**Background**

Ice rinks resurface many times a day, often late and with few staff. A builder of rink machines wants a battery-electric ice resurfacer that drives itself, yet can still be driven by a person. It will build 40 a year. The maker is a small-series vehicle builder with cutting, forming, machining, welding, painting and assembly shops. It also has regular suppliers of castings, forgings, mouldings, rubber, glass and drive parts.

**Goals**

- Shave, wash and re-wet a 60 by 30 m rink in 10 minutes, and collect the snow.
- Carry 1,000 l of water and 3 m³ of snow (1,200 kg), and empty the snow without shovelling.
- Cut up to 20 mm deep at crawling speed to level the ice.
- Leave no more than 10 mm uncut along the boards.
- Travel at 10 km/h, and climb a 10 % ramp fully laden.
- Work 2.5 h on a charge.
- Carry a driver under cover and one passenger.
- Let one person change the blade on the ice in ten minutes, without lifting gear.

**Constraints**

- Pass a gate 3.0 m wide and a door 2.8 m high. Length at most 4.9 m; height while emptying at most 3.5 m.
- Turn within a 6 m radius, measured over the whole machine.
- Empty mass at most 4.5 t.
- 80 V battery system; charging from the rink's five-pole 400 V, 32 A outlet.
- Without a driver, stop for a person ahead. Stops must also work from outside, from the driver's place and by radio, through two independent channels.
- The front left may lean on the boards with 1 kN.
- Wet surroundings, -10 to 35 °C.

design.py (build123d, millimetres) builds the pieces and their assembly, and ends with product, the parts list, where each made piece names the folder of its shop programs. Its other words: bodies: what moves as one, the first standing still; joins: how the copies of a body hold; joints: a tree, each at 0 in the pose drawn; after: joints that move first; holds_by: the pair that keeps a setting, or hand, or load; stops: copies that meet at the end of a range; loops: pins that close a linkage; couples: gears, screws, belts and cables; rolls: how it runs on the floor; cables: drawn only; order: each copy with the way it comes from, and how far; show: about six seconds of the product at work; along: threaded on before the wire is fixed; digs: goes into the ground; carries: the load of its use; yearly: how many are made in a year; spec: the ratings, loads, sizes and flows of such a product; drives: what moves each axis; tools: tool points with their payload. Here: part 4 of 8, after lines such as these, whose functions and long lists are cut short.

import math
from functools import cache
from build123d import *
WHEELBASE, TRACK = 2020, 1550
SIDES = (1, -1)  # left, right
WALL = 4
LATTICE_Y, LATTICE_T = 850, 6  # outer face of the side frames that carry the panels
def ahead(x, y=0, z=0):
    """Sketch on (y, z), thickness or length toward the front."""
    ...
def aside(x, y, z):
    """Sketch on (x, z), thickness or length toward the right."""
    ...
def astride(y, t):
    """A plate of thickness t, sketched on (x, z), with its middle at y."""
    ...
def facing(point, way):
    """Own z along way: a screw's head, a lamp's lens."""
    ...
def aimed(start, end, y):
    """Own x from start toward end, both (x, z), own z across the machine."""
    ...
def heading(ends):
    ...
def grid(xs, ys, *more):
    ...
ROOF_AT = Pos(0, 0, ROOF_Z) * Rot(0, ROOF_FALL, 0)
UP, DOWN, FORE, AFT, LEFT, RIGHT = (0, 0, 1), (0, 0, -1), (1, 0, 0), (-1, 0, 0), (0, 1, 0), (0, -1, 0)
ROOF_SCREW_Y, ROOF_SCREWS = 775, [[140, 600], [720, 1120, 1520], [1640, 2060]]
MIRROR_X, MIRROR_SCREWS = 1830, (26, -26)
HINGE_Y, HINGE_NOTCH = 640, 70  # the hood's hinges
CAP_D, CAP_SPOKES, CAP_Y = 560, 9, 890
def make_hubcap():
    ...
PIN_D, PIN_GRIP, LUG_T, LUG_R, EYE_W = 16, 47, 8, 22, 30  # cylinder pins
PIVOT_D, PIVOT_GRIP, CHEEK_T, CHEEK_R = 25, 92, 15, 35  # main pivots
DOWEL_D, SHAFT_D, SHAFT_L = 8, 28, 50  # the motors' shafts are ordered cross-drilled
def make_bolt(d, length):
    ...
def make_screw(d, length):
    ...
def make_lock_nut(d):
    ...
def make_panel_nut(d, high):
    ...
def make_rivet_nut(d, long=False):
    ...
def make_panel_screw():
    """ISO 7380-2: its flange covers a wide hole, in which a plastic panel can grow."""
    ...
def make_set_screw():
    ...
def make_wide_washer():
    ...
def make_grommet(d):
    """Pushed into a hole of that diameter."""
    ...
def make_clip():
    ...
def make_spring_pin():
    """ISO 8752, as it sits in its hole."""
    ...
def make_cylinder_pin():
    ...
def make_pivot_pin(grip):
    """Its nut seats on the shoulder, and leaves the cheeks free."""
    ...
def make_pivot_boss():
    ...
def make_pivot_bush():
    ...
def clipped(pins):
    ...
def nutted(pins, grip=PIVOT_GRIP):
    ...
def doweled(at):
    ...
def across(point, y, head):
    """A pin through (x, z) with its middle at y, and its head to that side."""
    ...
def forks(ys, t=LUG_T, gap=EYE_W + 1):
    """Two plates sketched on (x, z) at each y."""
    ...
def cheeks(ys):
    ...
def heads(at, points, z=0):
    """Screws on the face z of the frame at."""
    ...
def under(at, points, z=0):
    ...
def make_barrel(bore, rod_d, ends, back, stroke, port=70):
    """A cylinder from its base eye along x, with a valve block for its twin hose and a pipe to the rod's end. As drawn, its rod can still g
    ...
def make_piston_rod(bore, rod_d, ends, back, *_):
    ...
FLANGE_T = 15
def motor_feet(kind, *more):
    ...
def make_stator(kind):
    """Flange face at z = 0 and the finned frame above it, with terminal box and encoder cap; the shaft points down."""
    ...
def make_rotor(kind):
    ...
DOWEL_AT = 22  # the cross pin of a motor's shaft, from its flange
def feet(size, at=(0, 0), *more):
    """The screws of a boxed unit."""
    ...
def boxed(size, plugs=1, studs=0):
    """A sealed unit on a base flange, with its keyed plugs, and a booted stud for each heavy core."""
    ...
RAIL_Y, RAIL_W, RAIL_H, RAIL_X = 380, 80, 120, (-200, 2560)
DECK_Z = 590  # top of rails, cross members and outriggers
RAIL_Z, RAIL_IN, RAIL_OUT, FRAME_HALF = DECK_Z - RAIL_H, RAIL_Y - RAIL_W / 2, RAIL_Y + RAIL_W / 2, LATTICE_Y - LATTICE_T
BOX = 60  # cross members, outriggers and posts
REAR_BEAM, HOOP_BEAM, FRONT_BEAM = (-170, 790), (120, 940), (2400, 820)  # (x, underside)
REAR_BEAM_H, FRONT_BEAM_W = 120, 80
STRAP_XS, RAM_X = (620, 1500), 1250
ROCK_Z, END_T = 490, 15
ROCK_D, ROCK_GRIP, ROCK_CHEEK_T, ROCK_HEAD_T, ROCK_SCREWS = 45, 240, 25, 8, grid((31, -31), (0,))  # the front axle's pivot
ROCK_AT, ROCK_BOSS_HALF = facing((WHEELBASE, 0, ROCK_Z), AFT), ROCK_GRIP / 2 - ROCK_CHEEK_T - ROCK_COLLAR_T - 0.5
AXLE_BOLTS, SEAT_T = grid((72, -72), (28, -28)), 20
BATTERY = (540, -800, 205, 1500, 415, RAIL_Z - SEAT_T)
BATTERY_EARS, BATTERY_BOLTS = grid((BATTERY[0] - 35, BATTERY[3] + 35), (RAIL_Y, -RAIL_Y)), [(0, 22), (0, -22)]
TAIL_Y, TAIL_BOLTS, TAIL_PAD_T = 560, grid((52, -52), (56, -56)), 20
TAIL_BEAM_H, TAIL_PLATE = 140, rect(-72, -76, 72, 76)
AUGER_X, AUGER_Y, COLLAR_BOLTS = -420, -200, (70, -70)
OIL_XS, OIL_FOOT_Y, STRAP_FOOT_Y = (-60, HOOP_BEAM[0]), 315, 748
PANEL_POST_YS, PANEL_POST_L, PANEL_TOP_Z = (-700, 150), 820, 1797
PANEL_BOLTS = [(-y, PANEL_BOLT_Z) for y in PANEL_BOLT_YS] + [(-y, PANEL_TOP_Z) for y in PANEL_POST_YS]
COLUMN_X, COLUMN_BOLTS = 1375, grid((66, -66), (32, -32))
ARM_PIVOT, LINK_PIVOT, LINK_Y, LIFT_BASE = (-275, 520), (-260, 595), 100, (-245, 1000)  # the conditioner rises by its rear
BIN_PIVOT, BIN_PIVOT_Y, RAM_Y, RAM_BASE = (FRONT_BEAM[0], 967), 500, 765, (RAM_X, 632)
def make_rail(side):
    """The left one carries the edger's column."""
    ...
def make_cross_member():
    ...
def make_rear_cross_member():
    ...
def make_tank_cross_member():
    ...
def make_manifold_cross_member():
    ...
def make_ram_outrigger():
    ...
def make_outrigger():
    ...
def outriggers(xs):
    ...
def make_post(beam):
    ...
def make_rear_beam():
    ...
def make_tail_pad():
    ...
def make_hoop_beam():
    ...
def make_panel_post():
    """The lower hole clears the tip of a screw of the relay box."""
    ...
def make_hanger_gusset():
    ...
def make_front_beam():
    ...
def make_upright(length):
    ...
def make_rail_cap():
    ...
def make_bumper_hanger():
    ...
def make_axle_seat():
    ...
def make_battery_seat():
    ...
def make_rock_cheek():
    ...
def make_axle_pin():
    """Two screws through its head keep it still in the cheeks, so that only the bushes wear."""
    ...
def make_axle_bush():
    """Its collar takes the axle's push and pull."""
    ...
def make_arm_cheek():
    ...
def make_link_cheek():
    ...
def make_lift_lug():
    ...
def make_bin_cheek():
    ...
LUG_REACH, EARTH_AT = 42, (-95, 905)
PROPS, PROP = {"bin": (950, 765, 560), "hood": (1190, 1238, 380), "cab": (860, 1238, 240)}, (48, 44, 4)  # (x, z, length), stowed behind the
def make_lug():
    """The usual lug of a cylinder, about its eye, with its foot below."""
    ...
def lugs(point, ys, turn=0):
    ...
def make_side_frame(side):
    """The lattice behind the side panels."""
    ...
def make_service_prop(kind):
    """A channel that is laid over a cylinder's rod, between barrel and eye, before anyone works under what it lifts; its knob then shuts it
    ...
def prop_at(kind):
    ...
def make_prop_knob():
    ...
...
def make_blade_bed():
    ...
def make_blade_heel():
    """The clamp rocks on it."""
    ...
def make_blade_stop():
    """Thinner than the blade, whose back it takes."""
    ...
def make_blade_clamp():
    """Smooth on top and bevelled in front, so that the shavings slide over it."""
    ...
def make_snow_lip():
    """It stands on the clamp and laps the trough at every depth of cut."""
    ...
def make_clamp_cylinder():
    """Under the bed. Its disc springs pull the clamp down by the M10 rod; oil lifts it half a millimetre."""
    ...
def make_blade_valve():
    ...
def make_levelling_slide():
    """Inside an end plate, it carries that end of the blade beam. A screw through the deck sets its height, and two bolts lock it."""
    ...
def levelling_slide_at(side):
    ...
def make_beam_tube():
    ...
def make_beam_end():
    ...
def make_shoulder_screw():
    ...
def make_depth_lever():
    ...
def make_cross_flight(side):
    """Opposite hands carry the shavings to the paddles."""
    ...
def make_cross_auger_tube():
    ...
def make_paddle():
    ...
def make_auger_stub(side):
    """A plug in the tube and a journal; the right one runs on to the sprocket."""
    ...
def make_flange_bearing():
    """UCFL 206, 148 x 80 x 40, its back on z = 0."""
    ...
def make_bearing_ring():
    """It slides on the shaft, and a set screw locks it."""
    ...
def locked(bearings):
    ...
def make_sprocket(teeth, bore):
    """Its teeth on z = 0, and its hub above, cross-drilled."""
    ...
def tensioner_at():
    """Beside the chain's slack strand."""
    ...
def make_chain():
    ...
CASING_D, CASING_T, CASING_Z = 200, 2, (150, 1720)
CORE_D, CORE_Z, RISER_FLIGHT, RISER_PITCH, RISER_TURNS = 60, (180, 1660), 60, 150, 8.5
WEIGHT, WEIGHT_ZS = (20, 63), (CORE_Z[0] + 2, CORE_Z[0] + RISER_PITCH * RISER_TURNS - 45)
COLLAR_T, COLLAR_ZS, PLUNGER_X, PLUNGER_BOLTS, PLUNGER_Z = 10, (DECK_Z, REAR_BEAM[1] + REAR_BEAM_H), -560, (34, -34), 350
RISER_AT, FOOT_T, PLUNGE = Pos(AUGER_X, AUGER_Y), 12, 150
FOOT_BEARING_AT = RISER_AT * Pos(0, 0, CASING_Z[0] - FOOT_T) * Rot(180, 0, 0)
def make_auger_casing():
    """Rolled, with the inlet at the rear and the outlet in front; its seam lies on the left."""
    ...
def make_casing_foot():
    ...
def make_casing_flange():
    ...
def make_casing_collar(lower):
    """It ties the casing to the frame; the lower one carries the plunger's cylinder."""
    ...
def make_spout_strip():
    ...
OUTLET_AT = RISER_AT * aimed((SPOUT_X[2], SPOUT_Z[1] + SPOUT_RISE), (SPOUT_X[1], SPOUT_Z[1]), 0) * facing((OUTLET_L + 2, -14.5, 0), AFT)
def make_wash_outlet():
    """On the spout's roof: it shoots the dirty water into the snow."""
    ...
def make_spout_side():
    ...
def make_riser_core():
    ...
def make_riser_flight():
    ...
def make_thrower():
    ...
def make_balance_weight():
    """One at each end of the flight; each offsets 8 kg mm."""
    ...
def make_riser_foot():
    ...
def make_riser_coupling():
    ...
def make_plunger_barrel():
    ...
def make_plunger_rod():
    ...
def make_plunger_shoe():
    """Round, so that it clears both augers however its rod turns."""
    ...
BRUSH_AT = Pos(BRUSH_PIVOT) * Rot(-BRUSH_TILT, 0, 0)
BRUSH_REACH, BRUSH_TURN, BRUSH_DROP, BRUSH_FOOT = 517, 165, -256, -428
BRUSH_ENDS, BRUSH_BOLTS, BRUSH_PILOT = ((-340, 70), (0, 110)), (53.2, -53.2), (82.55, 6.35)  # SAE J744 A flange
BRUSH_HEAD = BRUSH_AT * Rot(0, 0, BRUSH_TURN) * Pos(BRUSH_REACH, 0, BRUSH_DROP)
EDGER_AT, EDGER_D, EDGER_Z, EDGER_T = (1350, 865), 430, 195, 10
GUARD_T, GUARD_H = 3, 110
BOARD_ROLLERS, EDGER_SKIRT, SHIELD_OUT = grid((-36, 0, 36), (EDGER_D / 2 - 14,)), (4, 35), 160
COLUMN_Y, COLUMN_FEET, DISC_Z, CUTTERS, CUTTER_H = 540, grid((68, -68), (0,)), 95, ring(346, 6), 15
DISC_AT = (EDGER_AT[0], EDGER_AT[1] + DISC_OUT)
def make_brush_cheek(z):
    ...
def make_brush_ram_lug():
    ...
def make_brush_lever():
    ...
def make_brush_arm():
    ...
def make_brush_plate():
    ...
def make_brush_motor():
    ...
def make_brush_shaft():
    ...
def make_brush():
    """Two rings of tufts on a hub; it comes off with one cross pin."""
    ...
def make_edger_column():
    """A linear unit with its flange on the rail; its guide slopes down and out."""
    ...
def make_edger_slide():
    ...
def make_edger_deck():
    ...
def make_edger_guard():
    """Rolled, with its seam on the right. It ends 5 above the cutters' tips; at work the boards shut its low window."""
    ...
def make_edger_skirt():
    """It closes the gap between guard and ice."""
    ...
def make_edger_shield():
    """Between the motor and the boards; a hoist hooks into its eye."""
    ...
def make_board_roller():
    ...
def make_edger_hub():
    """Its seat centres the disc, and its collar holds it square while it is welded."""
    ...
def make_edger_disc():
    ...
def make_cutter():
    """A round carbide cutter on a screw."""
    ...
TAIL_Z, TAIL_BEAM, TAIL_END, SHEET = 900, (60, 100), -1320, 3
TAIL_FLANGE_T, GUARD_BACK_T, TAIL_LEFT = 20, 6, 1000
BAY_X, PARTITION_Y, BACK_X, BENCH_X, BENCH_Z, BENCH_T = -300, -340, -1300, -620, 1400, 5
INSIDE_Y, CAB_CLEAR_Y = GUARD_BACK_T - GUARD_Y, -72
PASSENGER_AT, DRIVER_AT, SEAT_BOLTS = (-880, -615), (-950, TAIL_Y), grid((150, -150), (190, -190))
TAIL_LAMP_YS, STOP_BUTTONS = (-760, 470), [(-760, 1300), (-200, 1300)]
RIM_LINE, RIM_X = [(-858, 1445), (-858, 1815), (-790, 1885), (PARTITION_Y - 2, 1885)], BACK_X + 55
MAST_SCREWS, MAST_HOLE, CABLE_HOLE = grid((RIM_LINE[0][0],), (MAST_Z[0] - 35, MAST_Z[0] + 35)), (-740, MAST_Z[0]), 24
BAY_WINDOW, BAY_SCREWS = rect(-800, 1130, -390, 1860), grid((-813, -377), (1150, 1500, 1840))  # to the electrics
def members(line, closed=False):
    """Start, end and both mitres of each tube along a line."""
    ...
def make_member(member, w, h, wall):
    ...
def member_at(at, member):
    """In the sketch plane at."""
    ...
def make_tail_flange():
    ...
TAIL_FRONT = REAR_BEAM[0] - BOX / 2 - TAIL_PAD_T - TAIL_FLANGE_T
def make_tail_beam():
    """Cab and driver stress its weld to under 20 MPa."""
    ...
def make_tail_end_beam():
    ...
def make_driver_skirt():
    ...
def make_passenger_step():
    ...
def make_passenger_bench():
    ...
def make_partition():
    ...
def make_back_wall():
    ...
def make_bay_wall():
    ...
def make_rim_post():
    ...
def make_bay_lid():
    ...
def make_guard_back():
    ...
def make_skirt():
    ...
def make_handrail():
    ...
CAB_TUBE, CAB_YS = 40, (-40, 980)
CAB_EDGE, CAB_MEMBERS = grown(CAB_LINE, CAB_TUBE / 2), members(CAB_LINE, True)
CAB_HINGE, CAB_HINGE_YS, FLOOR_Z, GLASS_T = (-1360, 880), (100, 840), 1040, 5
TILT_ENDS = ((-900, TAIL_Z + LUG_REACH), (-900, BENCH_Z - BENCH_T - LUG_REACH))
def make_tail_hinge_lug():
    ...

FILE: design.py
RAMS = {  # bore, rod, eyes, travel left inward, stroke, place of the port; the strokes end with their joints' ranges, and only the lift's goes on, to follow a ramp down
    "steering": (40, 20, STEER_ENDS, 64, 122), "brush": (32, 20, BRUSH_ENDS, 0, 94), "bin": (50, 25, RAM_ENDS, 5, 548), "hood": (32, 20, HOOD_RAM_ENDS, 0, 348),
    "depth": (50, 25, DEPTH_ENDS, 50, 70), "lift": (50, 25, LIFT_ENDS, 102, 250, 220), "cab": (40, 20, TILT_ENDS, 5, 206),
}


def copies(piece, places):
    return [at * piece for at in places]


if __name__ == "__main__":
    lug_piece = make_lug()
    rest_pad = make_buffer(5)
    rivet_nut_m8 = make_rivet_nut(8)
    long_rivet_nut_m8 = make_rivet_nut(8, True)
    differential = make_differential()
    countershaft = make_countershaft()
    input_pinion = make_input_pinion()
    hub_bearing = make_hub_bearing()
    hub = make_hub()
    traction_stator = make_stator("traction")
    traction_rotor = make_rotor("traction")
    lock_nut_m20 = make_lock_nut(20)
    cylinder_pin = make_cylinder_pin()
    clip = make_clip()
    pivot_boss = make_pivot_boss()
    pivot_bush = make_pivot_bush()
    spring_pin = make_spring_pin()
    pivot_pin = make_pivot_pin(PIVOT_GRIP)
    tank_boss = make_tank_boss()
    flange_bearing = make_flange_bearing()
    bearing_ring = make_bearing_ring()
    set_screw_thread_lock = make_set_screw()
    rivet_nut_m6 = make_rivet_nut(6)
    clamp_strip = make_clamp_strip()
    lift_arm = make_lift_arm()
    grommet_24 = make_grommet(CABLE_HOLE)
    stop_button = make_stop_button()
    ring_nut = make_panel_nut(22, 8)
    panel_screw = make_panel_screw()
    cab_sill = make_member(CAB_MEMBERS[0], CAB_TUBE, CAB_TUBE, 3)
    lower_front_pillar = make_member(CAB_MEMBERS[1], CAB_TUBE, CAB_TUBE, 3)
    upper_front_pillar = make_member(CAB_MEMBERS[2], CAB_TUBE, CAB_TUBE, 3)
    front_roof_rail = make_member(CAB_MEMBERS[3], CAB_TUBE, CAB_TUBE, 3)
    rear_roof_rail = make_member(CAB_MEMBERS[4], CAB_TUBE, CAB_TUBE, 3)
    panel_nut = make_panel_nut(20, 10)
    lock_nut_m8 = make_lock_nut(8)
    assembly = Compound(children=[
        # -------- Frame
        ahead(RAIL_X[0], RAIL_Y, RAIL_Z + RAIL_H / 2) * make_rail(1),  # Left rail-1
        aside(REAR_BEAM[0], RAIL_IN, DECK_Z - BOX / 2) * make_rear_cross_member(),  # Rear cross member-1
        *copies(make_tank_cross_member(), [aside(x, RAIL_IN, DECK_Z - BOX / 2) for x in OIL_XS]),  # Tank cross member
        aside(STRAP_XS[0], RAIL_IN, DECK_Z - BOX / 2) * make_manifold_cross_member(),  # Manifold cross member-1
        *copies(make_cross_member(), [aside(x, RAIL_IN, DECK_Z - BOX / 2) for x in (RAM_X, WHEELBASE - ROCK_GRIP / 2 - BOX / 2, WHEELBASE + ROCK_GRIP / 2 + BOX / 2, FRONT_BEAM[0])]),  # Cross member
        ahead(RAIL_X[0], -RAIL_Y, RAIL_Z + RAIL_H / 2) * make_rail(-1),  # Right rail-1
        *copies(make_rock_cheek(), [ahead(WHEELBASE + x) for x in (-ROCK_GRIP / 2, ROCK_GRIP / 2 - ROCK_CHEEK_T)]),  # Rock cheek
        *copies(make_outrigger(), outriggers(STRAP_XS)),  # Outrigger
        *copies(make_ram_outrigger(), outriggers([RAM_X])),  # Ram outrigger
        *copies(make_rail_cap(), [ahead(RAIL_X[0] - END_T, s * RAIL_Y, RAIL_Z + RAIL_H / 2) for s in SIDES]),  # Rail cap
        *copies(make_arm_cheek(), cheeks((RAIL_Y, -RAIL_Y))),  # Arm cheek
        *copies(make_link_cheek(), cheeks([LINK_Y])),  # Link cheek
        *copies(make_bumper_hanger(), [ahead(RAIL_X[1], s * RAIL_Y) for s in SIDES]),  # Bumper hanger
        *copies(make_hanger_gusset(), [astride(s * RAIL_Y, 10) for s in SIDES]),  # Hanger gusset
        *copies(make_axle_seat(), [Pos(0, s * RAIL_Y, RAIL_Z - SEAT_T) for s in SIDES]),  # Axle seat
        *copies(make_battery_seat(), heads(Location(), BATTERY_EARS, RAIL_Z - SEAT_T)),  # Battery seat
        Pos(0, SHELF_Y, DECK_Z) * make_valve_shelf(),  # Valve shelf-1
        Pos(0, -SHELF_Y, DECK_Z) * Rot(180, 0, 0) * Pos(0, 0, -SHELF_T) * make_water_shelf(),  # Water shelf-1
        *copies(make_post(REAR_BEAM), [Pos(REAR_BEAM[0], s * RAIL_Y, DECK_Z) for s in SIDES]),  # Rear post
        *copies(make_post(HOOP_BEAM), [Pos(HOOP_BEAM[0], s * RAIL_Y, DECK_Z) for s in SIDES]),  # Hoop post
        *copies(make_post(FRONT_BEAM), [Pos(FRONT_BEAM[0], s * RAIL_Y, DECK_Z) for s in SIDES]),  # Front post
        aside(REAR_BEAM[0], FRAME_HALF, REAR_BEAM[1] + REAR_BEAM_H / 2) * make_rear_beam(),  # Rear beam-1
        aside(HOOP_BEAM[0], FRAME_HALF, HOOP_BEAM[1] + BOX / 2) * make_hoop_beam(),  # Hoop beam-1
        aside(FRONT_BEAM[0], FRAME_HALF, FRONT_BEAM[1] + FRONT_BEAM_W / 2) * make_front_beam(),  # Front beam-1
        *copies(make_tail_pad(), [ahead(REAR_BEAM[0] - BOX / 2 - TAIL_PAD_T, s * TAIL_Y, TAIL_Z - TAIL_BEAM_H / 2) for s in SIDES]),  # Tail pad
        *copies(make_panel_post(), [Pos(HOOP_BEAM[0] - BOX / 2 + 20, y, HOOP_BEAM[1] + BOX) for y in PANEL_POST_YS]),  # Panel post
        *copies(make_lift_lug(), forks((RAIL_Y, -RAIL_Y))),  # Lift lug
        *copies(make_bin_cheek(), cheeks((BIN_PIVOT_Y, -BIN_PIVOT_Y))),  # Bin cheek
        *copies(lug_piece, lugs(RAM_BASE, (RAM_Y, -RAM_Y))),  # Lug
        BRUSH_AT * Pos(0, 0, -PIVOT_GRIP / 2) * make_brush_cheek(-PIVOT_GRIP / 2),  # Lower brush cheek-1
        BRUSH_AT * Pos(0, 0, PIVOT_GRIP / 2 - CHEEK_T) * make_brush_cheek(PIVOT_GRIP / 2 - CHEEK_T),  # Upper brush cheek-1
        BRUSH_AT * Pos(0, 0, -8) * make_brush_ram_lug(),  # Brush ram lug-1
        *copies(make_upright(750), [Pos(HOOP_BEAM[0], s * (FRAME_HALF - 20), HOOP_BEAM[1] + BOX) for s in SIDES]),  # Rear upright
        *copies(make_upright(980), [Pos(STRAP_XS[1], s * (FRAME_HALF - 20), DECK_Z) for s in SIDES]),  # Front upright
        aside(0, LATTICE_Y, 0) * make_side_frame(1),  # Left side frame-1

        aside(0, -FRAME_HALF, 0) * make_side_frame(-1),  # Right side frame-1
        *copies(make_buffer(12.5), [Pos(WHEELBASE, s * RAIL_Y, RAIL_Z - 12.5) for s in SIDES]),  # Axle buffer
        *copies(rest_pad, [Pos(HOOP_BEAM[0], s * BIN_PIVOT_Y, HOOP_BEAM[1] + BOX) for s in SIDES]),  # Rest pad
        *copies(rest_pad, [ahead(x, s * RAIL_Y, 860) for x in (HOOP_BEAM[0] + BOX / 2, FRONT_BEAM[0] - FRONT_BEAM_W / 2 - 5) for s in SIDES]),  # Rest pad
        *copies(rivet_nut_m8, heads(Location(), grid(OIL_XS, (OIL_FOOT_Y, -OIL_FOOT_Y)) + grid(STRAP_XS, (STRAP_FOOT_Y, -STRAP_FOOT_Y)), DECK_Z) + heads(PANEL_AT, PANEL_BOLTS)),  # Rivet nut M8
        *copies(make_rivet_nut(10), heads(Pos(REAR_BEAM[0], AUGER_Y), grid((0,), COLLAR_BOLTS), COLLAR_ZS[0])),  # Rivet nut M10
        *copies(make_rivet_nut(10, True), heads(Pos(REAR_BEAM[0], AUGER_Y), grid((0,), COLLAR_BOLTS), COLLAR_ZS[1]) + heads(aside(COLUMN_X, RAIL_OUT, RAIL_Z + RAIL_H / 2) * Rot(0, 180, 0), COLUMN_BOLTS)),  # Long rivet nut M10
        across(EARTH_AT, FRAME_HALF, -1) * make_earth_stud(),  # Earth stud-1
        prop_at("bin") * make_service_prop("bin"),  # Bin prop-1
        prop_at("hood") * make_service_prop("hood"),  # Hood prop-1
        prop_at("cab") * make_service_prop("cab"),  # Cab prop-1
        *copies(make_prop_knob(), [across(p, PROP[1] - FRAME_HALF, 1) for p in PROPS.values()]),  # Prop knob
        # -------- Axles and wheels
        AXLE_AT["rear"] * make_rear_axle(),  # Rear axle-1
        AXLE_AT["rear"] * differential,  # Differential-1
        AXLE_AT["rear"] * Pos(COUNTER_X, 0, 0) * countershaft,  # Countershaft-1
        AXLE_AT["rear"] * TRACTION_AT * input_pinion,  # Input pinion-1
        *copies(hub_bearing, [wheel_at("rear", s) * Pos(0, 0, z) * Rot(turn, 0, 0) for s in SIDES for z, turn in ((-55, 0), (10, 180))]),  # Hub bearing
        *copies(hub, [wheel_at("rear", s) for s in SIDES]),  # Hub
        *copies(make_bolt(12, 35), [at for s in SIDES for at in under(Pos(0, s * RAIL_Y), AXLE_BOLTS, RAIL_Z - SEAT_T - 20)]),  # Bolt M12x35, thread lock
        AXLE_AT["rear"] * TRACTION_AT * traction_stator,  # Traction stator-1
        AXLE_AT["rear"] * TRACTION_AT * traction_rotor,  # Traction rotor-1
        *copies(make_bolt(10, 30), heads(AXLE_AT["rear"] * TRACTION_AT, motor_feet("traction"), FLANGE_T)),  # Bolt M10x30, thread lock
        AXLE_AT["front"] * make_front_axle(),  # Front axle-1
        AXLE_AT["front"] * differential,  # Differential-2
        AXLE_AT["front"] * Pos(COUNTER_X, 0, 0) * countershaft,  # Countershaft-2
        AXLE_AT["front"] * TRACTION_AT * input_pinion,  # Input pinion-2
        AXLE_AT["front"] * Pos(0, KINGPIN_Y, 0) * make_knuckle(1),  # Left knuckle-1
        AXLE_AT["front"] * Pos(0, -KINGPIN_Y, 0) * make_knuckle(-1),  # Right knuckle-1
        AXLE_AT["front"] * Pos(TIE_EYE[0], 0, STEER_ARM_Z[0] - 0.5 - EYE_W / 2) * make_tie_rod(),  # Tie rod-1
        *copies(hub_bearing, [wheel_at("front", s) * Pos(0, 0, z) * Rot(turn, 0, 0) for s in SIDES for z, turn in ((-55, 0), (10, 180))]),  # Hub bearing
        *copies(hub, [wheel_at("front", s) for s in SIDES]),  # Hub
        *copies(make_axle_bush(), [facing((WHEELBASE + s * ROCK_BOSS_HALF, 0, ROCK_Z), (s, 0, 0)) for s in SIDES]),  # Axle bush
        ROCK_AT * make_axle_pin(),  # Axle pin-1
        *copies(make_screw(8, 25), heads(ROCK_AT, ROCK_SCREWS, ROCK_GRIP / 2 + ROCK_HEAD_T)),  # Screw M8x25, thread lock
        AXLE_AT["front"] * TRACTION_AT * traction_stator,  # Traction stator-2
        AXLE_AT["front"] * TRACTION_AT * traction_rotor,  # Traction rotor-2
        *copies(make_bolt(10, 30), heads(AXLE_AT["front"] * TRACTION_AT, motor_feet("traction"), FLANGE_T)),  # Bolt M10x30, thread lock
        AXLE_AT["front"] * Pos(*STEER_BASE, STEER_ARM_Z[1] + 0.5 + EYE_W / 2) * Rot(0, 0, heading(STEER_ENDS)) * make_barrel(*RAMS["steering"]),  # Steering ram barrel-1
        AXLE_AT["front"] * Pos(*STEER_BASE, STEER_ARM_Z[1] + 0.5 + EYE_W / 2) * Rot(0, 0, heading(STEER_ENDS)) * make_piston_rod(*RAMS["steering"]),  # Steering ram rod-1
        *copies(cylinder_pin, under(AXLE_AT["front"], STEER_ENDS, STEER_ARM_Z[1] - LUG_T + PIN_GRIP / 2)),  # Cylinder pin
        *copies(clip, clipped(under(AXLE_AT["front"], STEER_ENDS, STEER_ARM_Z[1] - LUG_T + PIN_GRIP / 2))),  # Clip
        *copies(make_rim(), [wheel_at(axle, s) for axle in AXLE_AT for s in SIDES]),  # Rim
        *copies(make_tyre(), [wheel_at(axle, s) for axle in AXLE_AT for s in SIDES]),  # Tyre
        *copies(make_bolt(16, 25), [at for axle in AXLE_AT for s in SIDES for at in heads(wheel_at(axle, s), WHEEL_BOLTS, HUB_FACE + DISC_T)]),  # Bolt M16x25
        *copies(make_hubcap(), [wheel_at(axle, s) * Pos(0, 0, CAP_Y - TRACK / 2) for axle in AXLE_AT for s in SIDES]),  # Hubcap
        *copies(make_cap_knob(), [wheel_at(axle, s) * Pos(0, 0, HUB_NOSE + WALL) for axle in AXLE_AT for s in SIDES]),  # Cap knob
        # -------- Battery, hydraulics and electrics
        Location() * make_battery(),  # Battery-1
        *copies(make_bolt(12, 25), [at for ear in BATTERY_EARS for at in under(Pos(*ear), BATTERY_BOLTS, BATTERY[5] - 10)]),  # Bolt M12x25, thread lock
        Pos(0, 0, DECK_Z) * make_oil_tank_floor(),  # Oil tank floor-1
        *copies(make_oil_tank_wall(), [Pos((OIL_BOX[0] + OIL_BOX[2]) / 2, 0, DECK_Z + OIL_T) * Rot(0, 0, turn) for turn in (0, 180)]),  # Oil tank wall
        Pos(0, 0, OIL_TOP - LID_T) * make_oil_tank_lid(),  # Oil tank lid-1
        *copies(make_bolt(8, 25), heads(Location(), grid(OIL_XS, (OIL_FOOT_Y, -OIL_FOOT_Y)), DECK_Z + OIL_T)),  # Bolt M8x25, thread lock
        Pos(*PUMP_AT, OIL_TOP) * Rot(0, 0, 180) * make_power_unit(),  # Power unit-1
        *copies(make_bolt(10, 25), heads(Pos(*PUMP_AT), motor_feet("pump"), OIL_TOP + FLANGE_T)),  # Bolt M10x25, thread lock
        Pos(*FILTER_AT, OIL_TOP) * make_return_filter(),  # Return filter-1
        Pos(*ACCUMULATOR_AT, OIL_TOP) * make_accumulator(),  # Accumulator-1
        Pos(*SUCTION_AT, OIL_TOP) * make_suction_pipe(),  # Suction pipe-1
        facing((*OIL_DRAIN_AT, DECK_Z), DOWN) * make_plug(),  # Plug-1
        Pos(*CHARGING_AT, OIL_TOP) * boxed(CHARGING_VALVE),  # Charging valve-1
        *copies(make_screw(6, 12), heads(Location(), feet(CHARGING_VALVE, CHARGING_AT), OIL_TOP + 4)),  # Screw M6x12, thread lock
        Pos(*BLOCK_AT, DECK_Z + SHELF_T) * make_valve_block(),  # Valve block-1
        *copies(make_cartridge(False), heads(Pos(*BLOCK_AT), VALVES[:1], DECK_Z + SHELF_T + BLOCK[2])),  # Relief valve
        *copies(make_cartridge(False), heads(Pos(*BLOCK_AT), VALVES[1:2], DECK_Z + SHELF_T + BLOCK[2])),  # Reducing valve
        *copies(make_cartridge(True), heads(Pos(*BLOCK_AT), [VALVES[k] for k in (2, 3, 5, 7, 8, 9)], DECK_Z + SHELF_T + BLOCK[2])),  # Solenoid valve
        *copies(make_cartridge(True), heads(Pos(*BLOCK_AT), [VALVES[k] for k in (4, 6)], DECK_Z + SHELF_T + BLOCK[2])),  # Lowering valve
        *copies(make_plug(), on_block(PLUGGED)),  # Plug
        *copies(make_expander(), on_block(FEEDS)),  # Expander plug
        *copies(make_bolt(10, 100), heads(Pos(*BLOCK_AT), BLOCK_BOLTS, DECK_Z + SHELF_T + BLOCK[2])),  # Bolt M10x100, thread lock
        Pos(*DOSING_AT, DECK_Z + SHELF_T) * boxed(DOSING_VALVE),  # Dosing valve-1
        Pos(*WASH_VALVE_AT, DECK_Z + SHELF_T) * boxed(WASH_VALVE),  # Wash valve-1
        Pos(*WATER_PUMP_AT, DECK_Z + SHELF_T) * boxed(PUMP_BOX),  # Water pump-1
        *copies(make_screw(6, 12), heads(Location(), water_feet(), DECK_Z + SHELF_T + 4)),  # Screw M6x12, thread lock
        PANEL_AT * make_electrics_panel(),  # Electrics panel-1
        *copies(boxed(LARGE_UNIT, 3, 5), heads(PANEL_AT, TRACTION_INVERTERS, PANEL_T)),  # Traction inverter
        *copies(boxed(SMALL_UNIT, 3), heads(PANEL_AT, SMALL_INVERTERS, PANEL_T)),  # Auxiliary inverter
        *copies(boxed(SMALL_UNIT, 3), heads(PANEL_AT, [CONVERTER_AT], PANEL_T)),  # Converter
        *copies(boxed(POWER_BOX, 7, 6), heads(PANEL_AT, [CONTACTOR_AT], PANEL_T)),  # Contactor box
        *copies(boxed(LARGE_UNIT, 3), heads(PANEL_AT, [CHARGER_AT], PANEL_T)),  # Charger
        *copies(make_controller(), heads(PANEL_AT, [CONTROLLER_AT], PANEL_T)),  # Controller
        *copies(boxed(FLAT_UNIT, 4), heads(PANEL_AT, [COMPUTER_AT], PANEL_T)),  # Navigation computer
        *copies(boxed(SOUNDER), heads(PANEL_AT, [SOUNDER_AT], PANEL_T)),  # Sounder
        *copies(make_board_pillar(), heads(PANEL_AT * Pos(*RELAY_AT), BOARD_HOLES, PANEL_T)),  # Board pillar
        PANEL_AT * Pos(*RELAY_AT, PANEL_T + STANDOFF_H) * make_relay_board(),  # Relay board-1
        *copies(make_screw(3, 6), heads(PANEL_AT * Pos(*RELAY_AT), BOARD_HOLES, PANEL_T + STANDOFF_H + BOARD_T)),  # Screw M3x6, nylon patch
        PANEL_AT * Pos(*RELAY_AT, PANEL_T) * make_relay_cover(),  # Relay cover-1
        *copies(make_screw(6, 12), heads(PANEL_AT, unit_feet(), PANEL_T + 4)),  # Screw M6x12, thread lock
        PANEL_AT * Pos(*RADIO_AT, PANEL_T) * boxed(SOUNDER),  # Radio stop receiver-1
        *copies(make_screw(6, 12), heads(PANEL_AT, feet(SOUNDER, RADIO_AT), PANEL_T + 4)),  # Screw M6x12, thread lock
        *copies(make_bolt(8, 25), heads(PANEL_AT, PANEL_BOLTS, PANEL_T)),  # Bolt M8x25, thread lock
        # -------- Side brush and edger
        BRUSH_AT * Pos(0, 0, -8) * make_brush_lever(),  # Brush lever-1
        BRUSH_AT * pivot_boss,  # Pivot boss-1
        BRUSH_AT * Rot(0, 0, BRUSH_TURN) * astride(0, 12) * make_brush_arm(),  # Brush arm-1
        BRUSH_HEAD * make_brush_plate(),  # Brush plate-1
        BRUSH_AT * pivot_bush,  # Pivot bush-1
        BRUSH_HEAD * Pos(0, 0, 10) * make_brush_motor(),  # Brush motor-1
        BRUSH_HEAD * Pos(0, 0, 10) * make_brush_shaft(),  # Brush shaft-1
        *copies(make_bolt(10, 25), heads(BRUSH_HEAD, grid((0,), BRUSH_BOLTS), 10 + FLANGE_T)),  # Bolt M10x25, thread lock
        BRUSH_HEAD * Pos(0, 0, 10) * make_brush(),  # Brush-1
        doweled(BRUSH_HEAD * Pos(0, 0, -28)) * spring_pin,  # Spring pin-1
        BRUSH_AT * pivot_pin,  # Pivot pin-1
        *copies(lock_nut_m20, nutted([BRUSH_AT])),  # Lock nut M20
        BRUSH_AT * Pos(*BRUSH_ENDS[0], 8.2 + EYE_W / 2) * Rot(0, 0, heading(BRUSH_ENDS)) * make_barrel(*RAMS["brush"]),  # Brush ram barrel-1
        BRUSH_AT * Pos(*BRUSH_ENDS[0], 8.2 + EYE_W / 2) * Rot(0, 0, heading(BRUSH_ENDS)) * make_piston_rod(*RAMS["brush"]),  # Brush ram rod-1
        *copies(cylinder_pin, heads(BRUSH_AT, BRUSH_ENDS, PIN_GRIP / 2 - 8.4)),  # Cylinder pin
        *copies(clip, clipped(heads(BRUSH_AT, BRUSH_ENDS, PIN_GRIP / 2 - 8.4))),  # Clip
        Pos(COLUMN_X, COLUMN_Y) * make_edger_column(),  # Edger column-1
        Pos(COLUMN_X, COLUMN_Y) * make_edger_slide(),  # Edger slide-1
        *copies(make_bolt(10, 30), heads(aside(COLUMN_X, RAIL_OUT, RAIL_Z + RAIL_H / 2) * Rot(0, 180, 0), COLUMN_BOLTS, 10)),  # Bolt M10x30, thread lock
        Pos(*EDGER_AT, EDGER_Z) * make_edger_deck(),  # Edger deck-1
        Pos(*EDGER_AT, EDGER_Z - GUARD_H) * make_edger_guard(),  # Edger guard-1
        aside(EDGER_AT[0], EDGER_AT[1] + SHIELD_OUT, EDGER_Z + EDGER_T) * make_edger_shield(),  # Edger shield-1
        Pos(*EDGER_AT, DISC_Z - CUTTER_H) * make_edger_skirt(),  # Edger skirt-1
        *copies(make_board_roller(), under(Pos(*EDGER_AT), BOARD_ROLLERS, EDGER_Z)),  # Board roller
        Pos(*DISC_AT, EDGER_Z + EDGER_T) * make_stator("edger"),  # Edger stator-1
        Pos(*DISC_AT, EDGER_Z + EDGER_T) * make_rotor("edger"),  # Edger rotor-1
        *copies(make_bolt(10, 25), heads(Pos(*DISC_AT), motor_feet("edger"), EDGER_Z + EDGER_T + FLANGE_T)),  # Bolt M10x25, thread lock
        Pos(*DISC_AT, DISC_Z) * make_edger_disc(),  # Edger disc-1
        Pos(*DISC_AT, DISC_Z) * make_edger_hub(),  # Edger hub-1
        *copies(make_cutter(), under(Pos(*DISC_AT), CUTTERS, DISC_Z)),  # Cutter
        doweled(Pos(*DISC_AT, EDGER_Z + EDGER_T - DOWEL_AT)) * spring_pin,  # Spring pin-2
        *copies(make_bolt(10, 25), heads(Pos(COLUMN_X, COLUMN_Y), COLUMN_FEET, EDGER_Z + EDGER_T + FLANGE_T)),  # Bolt M10x25, thread lock
        # -------- Water tank and snow bin
        *copies(make_barrel(*RAMS["bin"]), [aimed(*RAM_ENDS, s * RAM_Y) for s in SIDES]),  # Bin ram barrel
        *copies(make_piston_rod(*RAMS["bin"]), [aimed(*RAM_ENDS, s * RAM_Y) for s in SIDES]),  # Bin ram rod
        *copies(cylinder_pin, [across(RAM_BASE, s * RAM_Y, -s) for s in SIDES]),  # Cylinder pin
        *copies(clip, clipped([across(RAM_BASE, s * RAM_Y, -s) for s in SIDES])),  # Clip
        *copies(make_tank_cradle(), [Pos(0, 0, DECK_Z + CRADLE_T / 2) * Rot(turn, 0, 0) * Pos(0, 0, -CRADLE_T / 2) for turn in (0, 180)]),  # Tank cradle
        Pos(0, 0, TANK_Z) * make_water_tank(1),  # Left water tank-1
        *copies(tank_boss, on_tank(TANK_PORTS[:1] + TANK_VENTS[:1])),  # Tank boss
        Pos(0, 0, TANK_Z) * make_water_tank(-1),  # Right water tank-1
        *copies(tank_boss, on_tank(TANK_PORTS[1:] + TANK_VENTS[1:] + TANK_GAUGE)),  # Tank boss
        *copies(make_hose_tail(), hose_tails()),  # Hose tail
        *copies(make_level_sensor(), on_tank(TANK_GAUGE)),  # Level sensor
        *copies(rivet_nut_m6, heads(MANIFOLD_AT, feet(MANIFOLD))),  # Rivet nut M6
        MANIFOLD_AT * make_water_manifold(),  # Water manifold-1
        *copies(make_screw(6, 20), heads(MANIFOLD_AT, feet(MANIFOLD), 4)),  # Screw M6x20, thread lock
        *copies(make_breather(), on_tank(TANK_VENTS)),  # Breather
        *copies(make_tank_strap(), [ahead(x - 25, 0, TANK_Z) for x in STRAP_XS]),  # Tank strap
        *copies(make_bolt(8, 25), heads(Location(), grid(STRAP_XS, (STRAP_FOOT_Y, -STRAP_FOOT_Y)), TANK_Z + 3)),  # Bolt M8x25, thread lock
        Pos(0, 0, BIN_Z) * make_bin_floor(),  # Bin floor-1
        *copies(make_bin_runner(), [ahead(RUNNER_X[0], s * BIN_PIVOT_Y, BIN_Z - RUNNER_H / 2) for s in SIDES]),  # Bin runner
        *copies(make_bin_rib(), [aside(x, BIN_PIVOT_Y - BOX / 2, BIN_Z - BIN_RIB / 2) for x in BIN_RIB_XS]),  # Bin rib
        *copies(make_outer_bin_rib(), [aside(x, y, BIN_Z - BIN_RIB / 2) for x in BIN_RIB_XS for y in (BIN_HALF - BIN_T, -BIN_PIVOT_Y - BOX / 2)]),  # Outer bin rib
        *copies(make_bin_eye(), [astride(s * BIN_PIVOT_Y, 20) for s in SIDES]),  # Bin eye
        *copies(pivot_boss, [across(BIN_PIVOT, s * BIN_PIVOT_Y, s) for s in SIDES]),  # Pivot boss
        ahead(BIN_X[0]) * make_bin_back(),  # Bin back-1
        aimed(*BIN_SILL, 0) * Rot(-90, 0, 0) * make_bin_sill(),  # Bin sill-1
        *copies(make_bin_side(), [astride(s * (BIN_HALF - BIN_T / 2), BIN_T) for s in SIDES]),  # Bin side
        *copies(make_bin_side_rail(), [ahead(SIDE_RAIL_X[0], s * (BIN_HALF + SIDE_RAIL / 2), SIDE_RAIL_Z) for s in SIDES]),  # Bin side rail
        ROOF_AT * ahead(TOP_RAIL_X[0], (BIN_HALF + SIDE_RAIL / 2), -TOP_RAIL_H / 2) * make_bin_top_rail(1),  # Left top rail-1
        ROOF_AT * ahead(TOP_RAIL_X[0], -(BIN_HALF + SIDE_RAIL / 2), -TOP_RAIL_H / 2) * make_bin_top_rail(-1),  # Right top rail-1
        aside(BROW_X, BIN_HALF - BIN_T, BROW_Z) * make_bin_brow(),  # Bin brow-1
        *copies(make_hood_hinge_lug(), forks((HINGE_Y, -HINGE_Y), HINGE_LUG_T, HOOD_ARM_T + 2)),  # Hood hinge lug
        *copies(lug_piece, lugs(RAM_ENDS[1], (RAM_Y, -RAM_Y), 180) + lugs(HOOD_RAM_ENDS[0], (RAM_Y, -RAM_Y))),  # Lug
        *copies(pivot_bush, [across(BIN_PIVOT, s * BIN_PIVOT_Y, s) for s in SIDES]),  # Pivot bush
        *copies(long_rivet_nut_m8, heads(Location(), LINER_SCREWS, BIN_Z + BIN_T)),  # Long rivet nut M8
        *copies(rivet_nut_m8, heads(ROOF_AT, grid([*[x for row in ROOF_SCREWS for x in row], *[MIRROR_X + x for x in MIRROR_SCREWS]], (ROOF_SCREW_Y, -ROOF_SCREW_Y)))),  # Rivet nut M8
        Pos(0, 0, BIN_Z + BIN_T) * make_bin_liner(),  # Bin liner-1
        *copies(make_wide_washer(), heads(Location(), LINER_SCREWS, BIN_Z + BIN_T + LINER_T)),  # Wide washer
        *copies(make_screw(8, 25), heads(Location(), LINER_SCREWS, BIN_Z + BIN_T + LINER_T + 2)),  # Screw M8x25, thread lock
        *copies(make_barrel(*RAMS["hood"]), [aimed(*HOOD_RAM_ENDS, s * RAM_Y) for s in SIDES]),  # Hood ram barrel
        *copies(make_piston_rod(*RAMS["hood"]), [aimed(*HOOD_RAM_ENDS, s * RAM_Y) for s in SIDES]),  # Hood ram rod
        *copies(cylinder_pin, [across(HOOD_RAM_ENDS[0], s * RAM_Y, s) for s in SIDES]),  # Cylinder pin
        *copies(clip, clipped([across(HOOD_RAM_ENDS[0], s * RAM_Y, s) for s in SIDES])),  # Clip
        *copies(pivot_pin, [across(BIN_PIVOT, s * BIN_PIVOT_Y, s) for s in SIDES]),  # Pivot pin
        *copies(lock_nut_m20, nutted([across(BIN_PIVOT, s * BIN_PIVOT_Y, s) for s in SIDES])),  # Lock nut M20
        *copies(cylinder_pin, [across(RAM_ENDS[1], s * RAM_Y, s) for s in SIDES]),  # Cylinder pin
        *copies(clip, clipped([across(RAM_ENDS[1], s * RAM_Y, s) for s in SIDES])),  # Clip
        # -------- Vertical auger
        RISER_AT * Pos(0, 0, CASING_Z[0]) * make_auger_casing(),  # Auger casing-1
        RISER_AT * Pos(0, 0, COLLAR_ZS[1]) * make_casing_collar(False),  # Upper collar-1
        RISER_AT * Pos(0, 0, COLLAR_ZS[0]) * make_casing_collar(True),  # Lower collar-1
        RISER_AT * Pos(0, 0, CASING_Z[0] - FOOT_T) * make_casing_foot(),  # Casing foot-1
        RISER_AT * Pos(0, 0, CASING_Z[1]) * make_casing_flange(),  # Casing flange-1
        *copies(make_spout_strip(), [RISER_AT * aside(0, SPOUT_HALF, z) for z in SPOUT_Z]),  # Spout strip
        *copies(make_spout_side(), [RISER_AT * astride(s * (SPOUT_HALF + 1), 2) for s in SIDES]),  # Spout side
        OUTLET_AT * make_wash_outlet(),  # Wash outlet-1
        FOOT_BEARING_AT * flange_bearing,  # Flange bearing-1
        FOOT_BEARING_AT * bearing_ring,  # Bearing ring-1
        *copies(make_bolt(12, 25), heads(FOOT_BEARING_AT, grid(BEARING_BOLTS, (0,)), BEARING_T)),  # Bolt M12x25, thread lock
        Pos(PLUNGER_X, AUGER_Y, COLLAR_ZS[0] + COLLAR_T) * make_plunger_barrel(),  # Plunger barrel-1
        Pos(PLUNGER_X, AUGER_Y, COLLAR_ZS[0] + COLLAR_T) * make_plunger_rod(),  # Plunger rod-1
        *copies(make_bolt(8, 25), heads(Pos(PLUNGER_X, AUGER_Y, COLLAR_ZS[0] + COLLAR_T), grid((0,), PLUNGER_BOLTS), 10)),  # Bolt M8x25, thread lock
        Pos(PLUNGER_X, AUGER_Y, PLUNGER_Z) * make_plunger_shoe(),  # Plunger shoe-1
        *copies(make_bolt(10, 30), [at for z in COLLAR_ZS for at in heads(Pos(REAR_BEAM[0], AUGER_Y), grid((0,), COLLAR_BOLTS), z + COLLAR_T)]),  # Bolt M10x30, thread lock
        RISER_AT * Pos(0, 0, CORE_Z[0]) * make_riser_core(),  # Riser core-1
        RISER_AT * Pos(0, 0, CORE_Z[0] + 10) * make_riser_flight(),  # Riser flight-1
        *copies(make_thrower(), [RISER_AT * Rot(0, 0, turn) * aside(CORE_D / 2, FLIGHT_T / 2, SPOUT_Z[0]) for turn in (0, 180)]),  # Thrower
        *copies(make_balance_weight(), [RISER_AT * aside(-WEIGHT[0] / 2, -CORE_D / 2, z) for z in WEIGHT_ZS]),  # Balance weight
        RISER_AT * Pos(0, 0, CORE_Z[0]) * Rot(180, 0, 0) * make_riser_foot(),  # Riser foot-1
        RISER_AT * Pos(0, 0, CORE_Z[1]) * make_riser_coupling(),  # Riser coupling-1
        RISER_AT * Pos(0, 0, CASING_Z[1] + COLLAR_T) * make_stator("vertical"),  # Vertical auger stator-1
        RISER_AT * Pos(0, 0, CASING_Z[1] + COLLAR_T) * make_rotor("vertical"),  # Vertical auger rotor-1
        doweled(RISER_AT * Pos(0, 0, CASING_Z[1] + COLLAR_T) * Pos(0, 0, -DOWEL_AT)) * spring_pin,  # Spring pin-3
        *copies(make_bolt(10, 25), heads(RISER_AT * Pos(0, 0, CASING_Z[1] + COLLAR_T), motor_feet("vertical"), FLANGE_T)),  # Bolt M10x25, thread lock
        *copies(set_screw_thread_lock, locked([FOOT_BEARING_AT])),  # Set screw, thread lock
        # -------- Conditioner
        aside(0, HOUSING_HALF, 0) * make_housing(),  # Housing-1
        aside(BACKBONE_X, HOUSING_HALF, HOUSING_Z[1] + BACKBONE[1] / 2) * make_backbone(),  # Backbone-1
        *copies(make_hitch_cheek(ARM_END), cheeks((RAIL_Y, -RAIL_Y))),  # Arm hitch
        *copies(make_link_hitch(), cheeks([LINK_Y])),  # Link hitch
        *copies(make_actuator_lug(), forks([LEVER_Y])),  # Actuator lug
        *copies(make_trough_rib(), [astride(y, TROUGH_RIB_T) for y in TROUGH_RIB_YS]),  # Trough rib
        aside(0, HOUSING_HALF, 0) * make_auger_trough(),  # Auger trough-1
        aside(0, HOUSING_HALF + END_PLATE_T, 0) * make_end_plate(1),  # Left end plate-1
        *copies(make_step_rib(), [astride(y, HOUSING_T) for y in STEP_RIB_YS]),  # Step rib
        aside(PIPES["wash"][0], HOUSING_HALF, PIPES["wash"][1]) * make_spray_bar("wash"),  # Wash bar-1
        aside(PIPES["suction"][0], HOUSING_HALF, PIPES["suction"][1]) * make_spray_bar("suction"),  # Suction bar-1
        aside(PIPES["water"][0], HOUSING_HALF, PIPES["water"][1]) * make_spray_bar("water"),  # Water bar-1
        aside(0, HOUSING_HALF, 0) * make_spray_hood(),  # Spray hood-1

        ahead(TOWEL_AT[0]) * make_towel_bar(),  # Towel bar-1
        *copies(make_nipple("wash"), [Pos(x, y, z + PIPE / 2) for x, z, y in (PIPES["wash"], PIPES["water"])]),  # Short nipple
        Pos(PIPES["suction"][0], PIPES["suction"][2], PIPES["suction"][1] + PIPE / 2) * make_nipple("suction"),  # Long nipple-1
        aside(0, -HOUSING_HALF, 0) * make_end_plate(-1),  # Right end plate-1
        *copies(make_cover_post(), heads(aside(0, -HOUSING_HALF, 0), COVER_SCREWS, END_PLATE_T)),  # Cover post
        across(CROSS_AT, -CROSS_HALF, 1) * make_cross_auger_tube(),  # Cross auger tube-1
        *copies(make_paddle(), [across(CROSS_AT, AUGER_Y, 1) * Rot(0, 0, turn) * aside(CROSS_TUBE / 2, FLIGHT_T / 2, 0) for turn in range(45, 360, 90)]),  # Paddle
        across(CROSS_AT, AUGER_Y + (PADDLE_W / 2 + 8), 1) * make_cross_flight(1),  # Left flight-1
        across(CROSS_AT, CROSS_HALF, 1) * make_auger_stub(1),  # Left stub-1
        across(CROSS_AT, AUGER_Y - (PADDLE_W / 2 + 8), -1) * make_cross_flight(-1),  # Right flight-1
        across(CROSS_AT, -CROSS_HALF, -1) * make_auger_stub(-1),  # Right stub-1
        *copies(flange_bearing, [across(CROSS_AT, s * HOUSING_HALF, -s) for s in SIDES]),  # Flange bearing
        *copies(bearing_ring, [across(CROSS_AT, s * HOUSING_HALF, -s) for s in SIDES]),  # Bearing ring
        *copies(set_screw_thread_lock, locked([across(CROSS_AT, s * HOUSING_HALF, -s) for s in SIDES])),  # Set screw, thread lock
        *copies(make_bolt(12, 40), [across((CROSS_AT[0] + x, CROSS_AT[1]), s * (HOUSING_HALF + END_PLATE_T), s) for s in SIDES for x in BEARING_BOLTS]),  # Bolt M12x40
        *copies(make_lock_nut(12), [across((CROSS_AT[0] + x, CROSS_AT[1]), s * (HOUSING_HALF - BEARING_T), -s) for s in SIDES for x in BEARING_BOLTS]),  # Lock nut M12
        SLOPE * Pos(0, 0, -BLADE[2] - BED[2]) * make_blade_bed(),  # Blade bed-1
        SLOPE * Pos(0, 0, -BLADE[2]) * make_blade_heel(),  # Blade heel-1
        SLOPE * Pos(0, 0, -BLADE[2]) * make_blade_stop(),  # Blade stop-1
        SLOPE * aside(BEAM_AXIS[0], BEAM_HALF - 20, BEAM_AXIS[1]) * make_beam_tube(),  # Beam tube-1
        *copies(make_beam_end(), [SLOPE * aside(BEAM_AXIS[0], y, BEAM_AXIS[1]) for y in (BEAM_HALF, 20 - BEAM_HALF)]),  # Beam end
        *copies(make_depth_lever(), forks([LEVER_Y])),  # Depth lever
        SLOPE * Pos(0, 0, -BLADE[2]) * make_blade(),  # Blade-1
        SLOPE * make_blade_clamp(),  # Blade clamp-1
        ahead(on_slope(LIP_S, CLAMP_T)[0], 0, on_slope(LIP_S, CLAMP_T)[1]) * make_snow_lip(),  # Snow lip-1
        *copies(make_clamp_cylinder(), under(SLOPE, CLAMP_PULLS, -BLADE[2] - BED[2])),  # Clamp cylinder
        *copies(make_levelling_slide(), [levelling_slide_at(s) for s in SIDES]),  # Levelling slide
        *copies(make_bolt(10, 20), [across((BEAM_PIVOT[0], z), s * (HOUSING_HALF + END_PLATE_T), s) for s in SIDES for z in LEVEL_BOLT_ZS]),  # Bolt M10x20, nylon patch
        *copies(make_bolt(10, 35), heads(Location(), JACKS, HOUSING_Z[1])),  # Levelling screw
        *copies(rivet_nut_m6, heads(Location(), feet(BLADE_VALVE, BLADE_VALVE_AT), HOUSING_Z[1])),  # Rivet nut M6
        Pos(*BLADE_VALVE_AT, HOUSING_Z[1]) * make_blade_valve(),  # Blade valve-1
        *copies(make_screw(6, 20), heads(Location(), feet(BLADE_VALVE, BLADE_VALVE_AT), HOUSING_Z[1] + 4)),  # Screw M6x20, thread lock
        *copies(make_shoulder_screw(), [across(BEAM_PIVOT, s * BEAM_HALF, s) for s in SIDES]),  # Shoulder screw
        across(CROSS_MOTOR, -HOUSING_HALF, 1) * Rot(0, 0, 180) * make_stator("cross"),  # Cross auger stator-1
        across(CROSS_MOTOR, -HOUSING_HALF, 1) * Rot(0, 0, 180) * make_rotor("cross"),  # Cross auger rotor-1
        *copies(make_bolt(10, 25), heads(across(CROSS_MOTOR, -HOUSING_HALF, 1) * Rot(0, 0, 180), motor_feet("cross"), FLANGE_T)),  # Bolt M10x25, thread lock
        across(CROSS_MOTOR, CHAIN_Y, 1) * make_sprocket(SPROCKETS[0], SHAFT_D),  # Motor sprocket-1
        doweled(across(CROSS_MOTOR, -HOUSING_HALF - DOWEL_AT, 1)) * spring_pin,  # Spring pin-4
        across(CROSS_AT, CHAIN_Y, 1) * make_sprocket(SPROCKETS[1], 30),  # Auger sprocket-1
        doweled(across(CROSS_AT, -HOUSING_HALF - DOWEL_AT, 1)) * spring_pin,  # Spring pin-5
        aimed(CROSS_MOTOR, CROSS_AT, CHAIN_Y + 7) * make_chain(),  # Chain-1
        tensioner_at() * boxed(TENSIONER, 0),  # Chain tensioner-1
        *copies(make_screw(6, 12), heads(tensioner_at(), feet(TENSIONER), 4)),  # Screw M6x12, thread lock
        aside(0, HOUSING_HALF + END_PLATE_T + RUNNER_T, 0) * make_runner(1),  # Left runner-1
        aside(0, -HOUSING_HALF - END_PLATE_T, 0) * make_runner(-1),  # Right runner-1
        *copies(make_screw(8, 25), [across(p, s * (HOUSING_HALF + END_PLATE_T + RUNNER_T), s) for s in SIDES for p in RUNNER_SCREWS]),  # Screw M8x25, thread lock
        aside(0, COVER_Y, 0) * make_chain_cover(),  # Chain cover-1
        aside(0, -HOUSING_HALF - END_PLATE_T - 1, 0) * make_chain_cover_rim(),  # Chain cover rim-1
        *copies(make_screw(8, 20), heads(aside(0, COVER_Y, 0), COVER_SCREWS, COVER_T)),  # Screw M8x20, nylon patch
        *copies(rivet_nut_m8, under(ahead(HOUSING_X[1]), SQUEEGEE_SCREWS)),  # Rivet nut M8
        *copies(rivet_nut_m6, heads(Location(), feet(PUMP_BOX, WASH_PUMP_AT), HOUSING_Z[1])),  # Rivet nut M6
        aside(0, HOUSING_HALF, 0) * make_squeegee(),  # Squeegee-1
        ahead(HOUSING_X[1] - 6 - STRIP_T, 0, SQUEEGEE_SCREWS[0][1]) * clamp_strip,  # Clamp strip-1
        *copies(make_screw(8, 25), under(ahead(HOUSING_X[1] - 6 - STRIP_T), SQUEEGEE_SCREWS)),  # Screw M8x25, thread lock
        aside(0, HOUSING_HALF - 10, 0) * make_towel(),  # Towel-1
        ahead(TOWEL_AT[0] - 6 - STRIP_T, 0, TOWEL_AT[1]) * clamp_strip,  # Clamp strip-2
        *copies(make_screw(8, 20), under(ahead(TOWEL_AT[0] - 6 - STRIP_T), [(y, TOWEL_AT[1]) for y, _ in SQUEEGEE_SCREWS])),  # Screw M8x20, nylon patch
        Pos(*WASH_PUMP_AT, HOUSING_Z[1]) * boxed(PUMP_BOX),  # Wash pump-1
        *copies(make_screw(6, 20), heads(Location(), feet(PUMP_BOX, WASH_PUMP_AT), HOUSING_Z[1] + 4)),  # Screw M6x20, thread lock
        aimed(*DEPTH_ENDS, LEVER_Y) * Rot(180, 0, 0) * make_barrel(*RAMS["depth"]),  # Depth actuator barrel-1
        aimed(*DEPTH_ENDS, LEVER_Y) * Rot(180, 0, 0) * make_piston_rod(*RAMS["depth"]),  # Depth actuator rod-1
        *copies(cylinder_pin, [across(p, LEVER_Y, 1) for p in DEPTH_ENDS]),  # Cylinder pin
        *copies(clip, clipped([across(p, LEVER_Y, 1) for p in DEPTH_ENDS])),  # Clip
        ARM_AT[0] * Location(Plane((-40, 0, 0), x_dir=(0, 1, 0), z_dir=(1, 0, 0))) * lift_arm,  # Lift arm-1
        *copies(pivot_boss, heads(ARM_AT[0], [(0, 0), (ARM_LENGTH, 0)])),  # Pivot boss
        *copies(lug_piece, [ARM_AT[0] * Pos(ARM_LUG[0], -ARM_LUG[1], z) * Rot(0, 0, 180) for z in (EYE_W / 2 + 0.5, -EYE_W / 2 - 0.5 - LUG_T)]),  # Lug
        *copies(pivot_bush, heads(ARM_AT[0], [(0, 0), (ARM_LENGTH, 0)])),  # Pivot bush
        ARM_AT[1] * Location(Plane((-40, 0, 0), x_dir=(0, 1, 0), z_dir=(1, 0, 0))) * lift_arm,  # Lift arm-2
        *copies(pivot_boss, heads(ARM_AT[1], [(0, 0), (ARM_LENGTH, 0)])),  # Pivot boss
        *copies(lug_piece, [ARM_AT[1] * Pos(ARM_LUG[0], -ARM_LUG[1], z) * Rot(0, 0, 180) for z in (EYE_W / 2 + 0.5, -EYE_W / 2 - 0.5 - LUG_T)]),  # Lug
        *copies(pivot_bush, heads(ARM_AT[1], [(0, 0), (ARM_LENGTH, 0)])),  # Pivot bush
        *copies(pivot_pin, [across(p, s * RAIL_Y, s) for p in (ARM_PIVOT, ARM_END) for s in SIDES]),  # Pivot pin
        *copies(lock_nut_m20, nutted([across(p, s * RAIL_Y, s) for p in (ARM_PIVOT, ARM_END) for s in SIDES])),  # Lock nut M20
        aimed(LINK_PIVOT, LINK_END, LINK_Y + 10) * make_top_link(),  # Top link-1
        *copies(pivot_boss, [across(p, LINK_Y, 1) for p in (LINK_PIVOT, LINK_END)]),  # Pivot boss
        *copies(pivot_bush, [across(p, LINK_Y, 1) for p in (LINK_PIVOT, LINK_END)]),  # Pivot bush
        *copies(pivot_pin, [across(p, LINK_Y, 1) for p in (LINK_PIVOT, LINK_END)]),  # Pivot pin
        *copies(lock_nut_m20, nutted([across(p, LINK_Y, 1) for p in (LINK_PIVOT, LINK_END)])),  # Lock nut M20
        *copies(make_barrel(*RAMS["lift"]), [aimed(*LIFT_ENDS, s * RAIL_Y) for s in SIDES]),  # Lift ram barrel
        *copies(make_piston_rod(*RAMS["lift"]), [aimed(*LIFT_ENDS, s * RAIL_Y) for s in SIDES]),  # Lift ram rod
        *copies(cylinder_pin, [across(p, s * RAIL_Y, s) for p in LIFT_ENDS for s in SIDES]),  # Cylinder pin
        *copies(clip, clipped([across(p, s * RAIL_Y, s) for p in LIFT_ENDS for s in SIDES])),  # Clip
        # -------- Tail
        aside(TAIL_END + TAIL_BEAM[0] / 2, TAIL_LEFT, TAIL_Z - TAIL_BEAM[1] / 2) * make_tail_end_beam(),  # Tail end beam-1
        *copies(make_tail_beam(), [ahead(TAIL_END + TAIL_BEAM[0], s * TAIL_Y, TAIL_Z - TAIL_BEAM_H / 2) for s in SIDES]),  # Tail beam
        *copies(make_tail_flange(), [ahead(TAIL_FRONT, s * TAIL_Y, TAIL_Z - TAIL_BEAM_H / 2) for s in SIDES]),  # Tail flange
        *copies(make_tail_hinge_lug(), forks(CAB_HINGE_YS, HINGE_LUG_T, HOOD_ARM_T + 2)),  # Tail hinge lug
        *copies(make_lug(), lugs(TILT_ENDS[0], [TAIL_Y])),  # Alloy lug
        ahead(TAIL_END + 66) * make_driver_skirt(),  # Driver skirt-1
        aside(0, PARTITION_Y, 0) * make_passenger_bench(),  # Passenger bench-1
        aside(0, PARTITION_Y + SHEET, 0) * make_partition(),  # Partition-1
        ahead(BENCH_X) * make_passenger_step(),  # Passenger step-1
        ahead(BAY_X - SHEET) * make_bay_wall(),  # Bay wall-1
        ahead(BACK_X - SHEET) * make_back_wall(),  # Back wall-1
        aside(0, INSIDE_Y, 0) * make_guard_back(),  # Guard back-1
        aside(0, INSIDE_Y + SHEET, 0) * make_skirt(),  # Skirt-1
        Pos(0, 0, 2012) * make_bay_lid(),  # Bay lid-1
        member_at(ahead(RIM_X), members(RIM_LINE)[0]) * make_rim_post(),  # Rim post-1
        member_at(ahead(RIM_X), members(RIM_LINE)[1]) * make_member(members(RIM_LINE)[1], 50, 110, 5),  # Rim corner-1
        member_at(ahead(RIM_X), members(RIM_LINE)[2]) * make_member(members(RIM_LINE)[2], 50, 110, 5),  # Rim rail-1
        aside(0, INSIDE_Y + 12.5, 0) * make_handrail(),  # Handrail-1
        *copies(make_bolt(12, 35), [at for s in SIDES for at in under(ahead(TAIL_FRONT, s * TAIL_Y, TAIL_Z - TAIL_BEAM_H / 2), TAIL_BOLTS)]),  # Bolt M12x35, thread lock
        *copies(rivet_nut_m8, heads(Pos(*PASSENGER_AT), SEAT_BOLTS, BENCH_Z)),  # Rivet nut M8
        *copies(long_rivet_nut_m8, under(ahead(BACK_X - SHEET), MAST_SCREWS)),  # Long rivet nut M8
        *copies(rivet_nut_m6, under(ahead(BAY_X - SHEET), BAY_SCREWS)),  # Rivet nut M6
        *copies(make_rivet_nut(12), [facing((TAIL_END, y, TAIL_Z - TAIL_BEAM[1] / 2), AFT) for y in TAIL_LAMP_YS]),  # Rivet nut M12
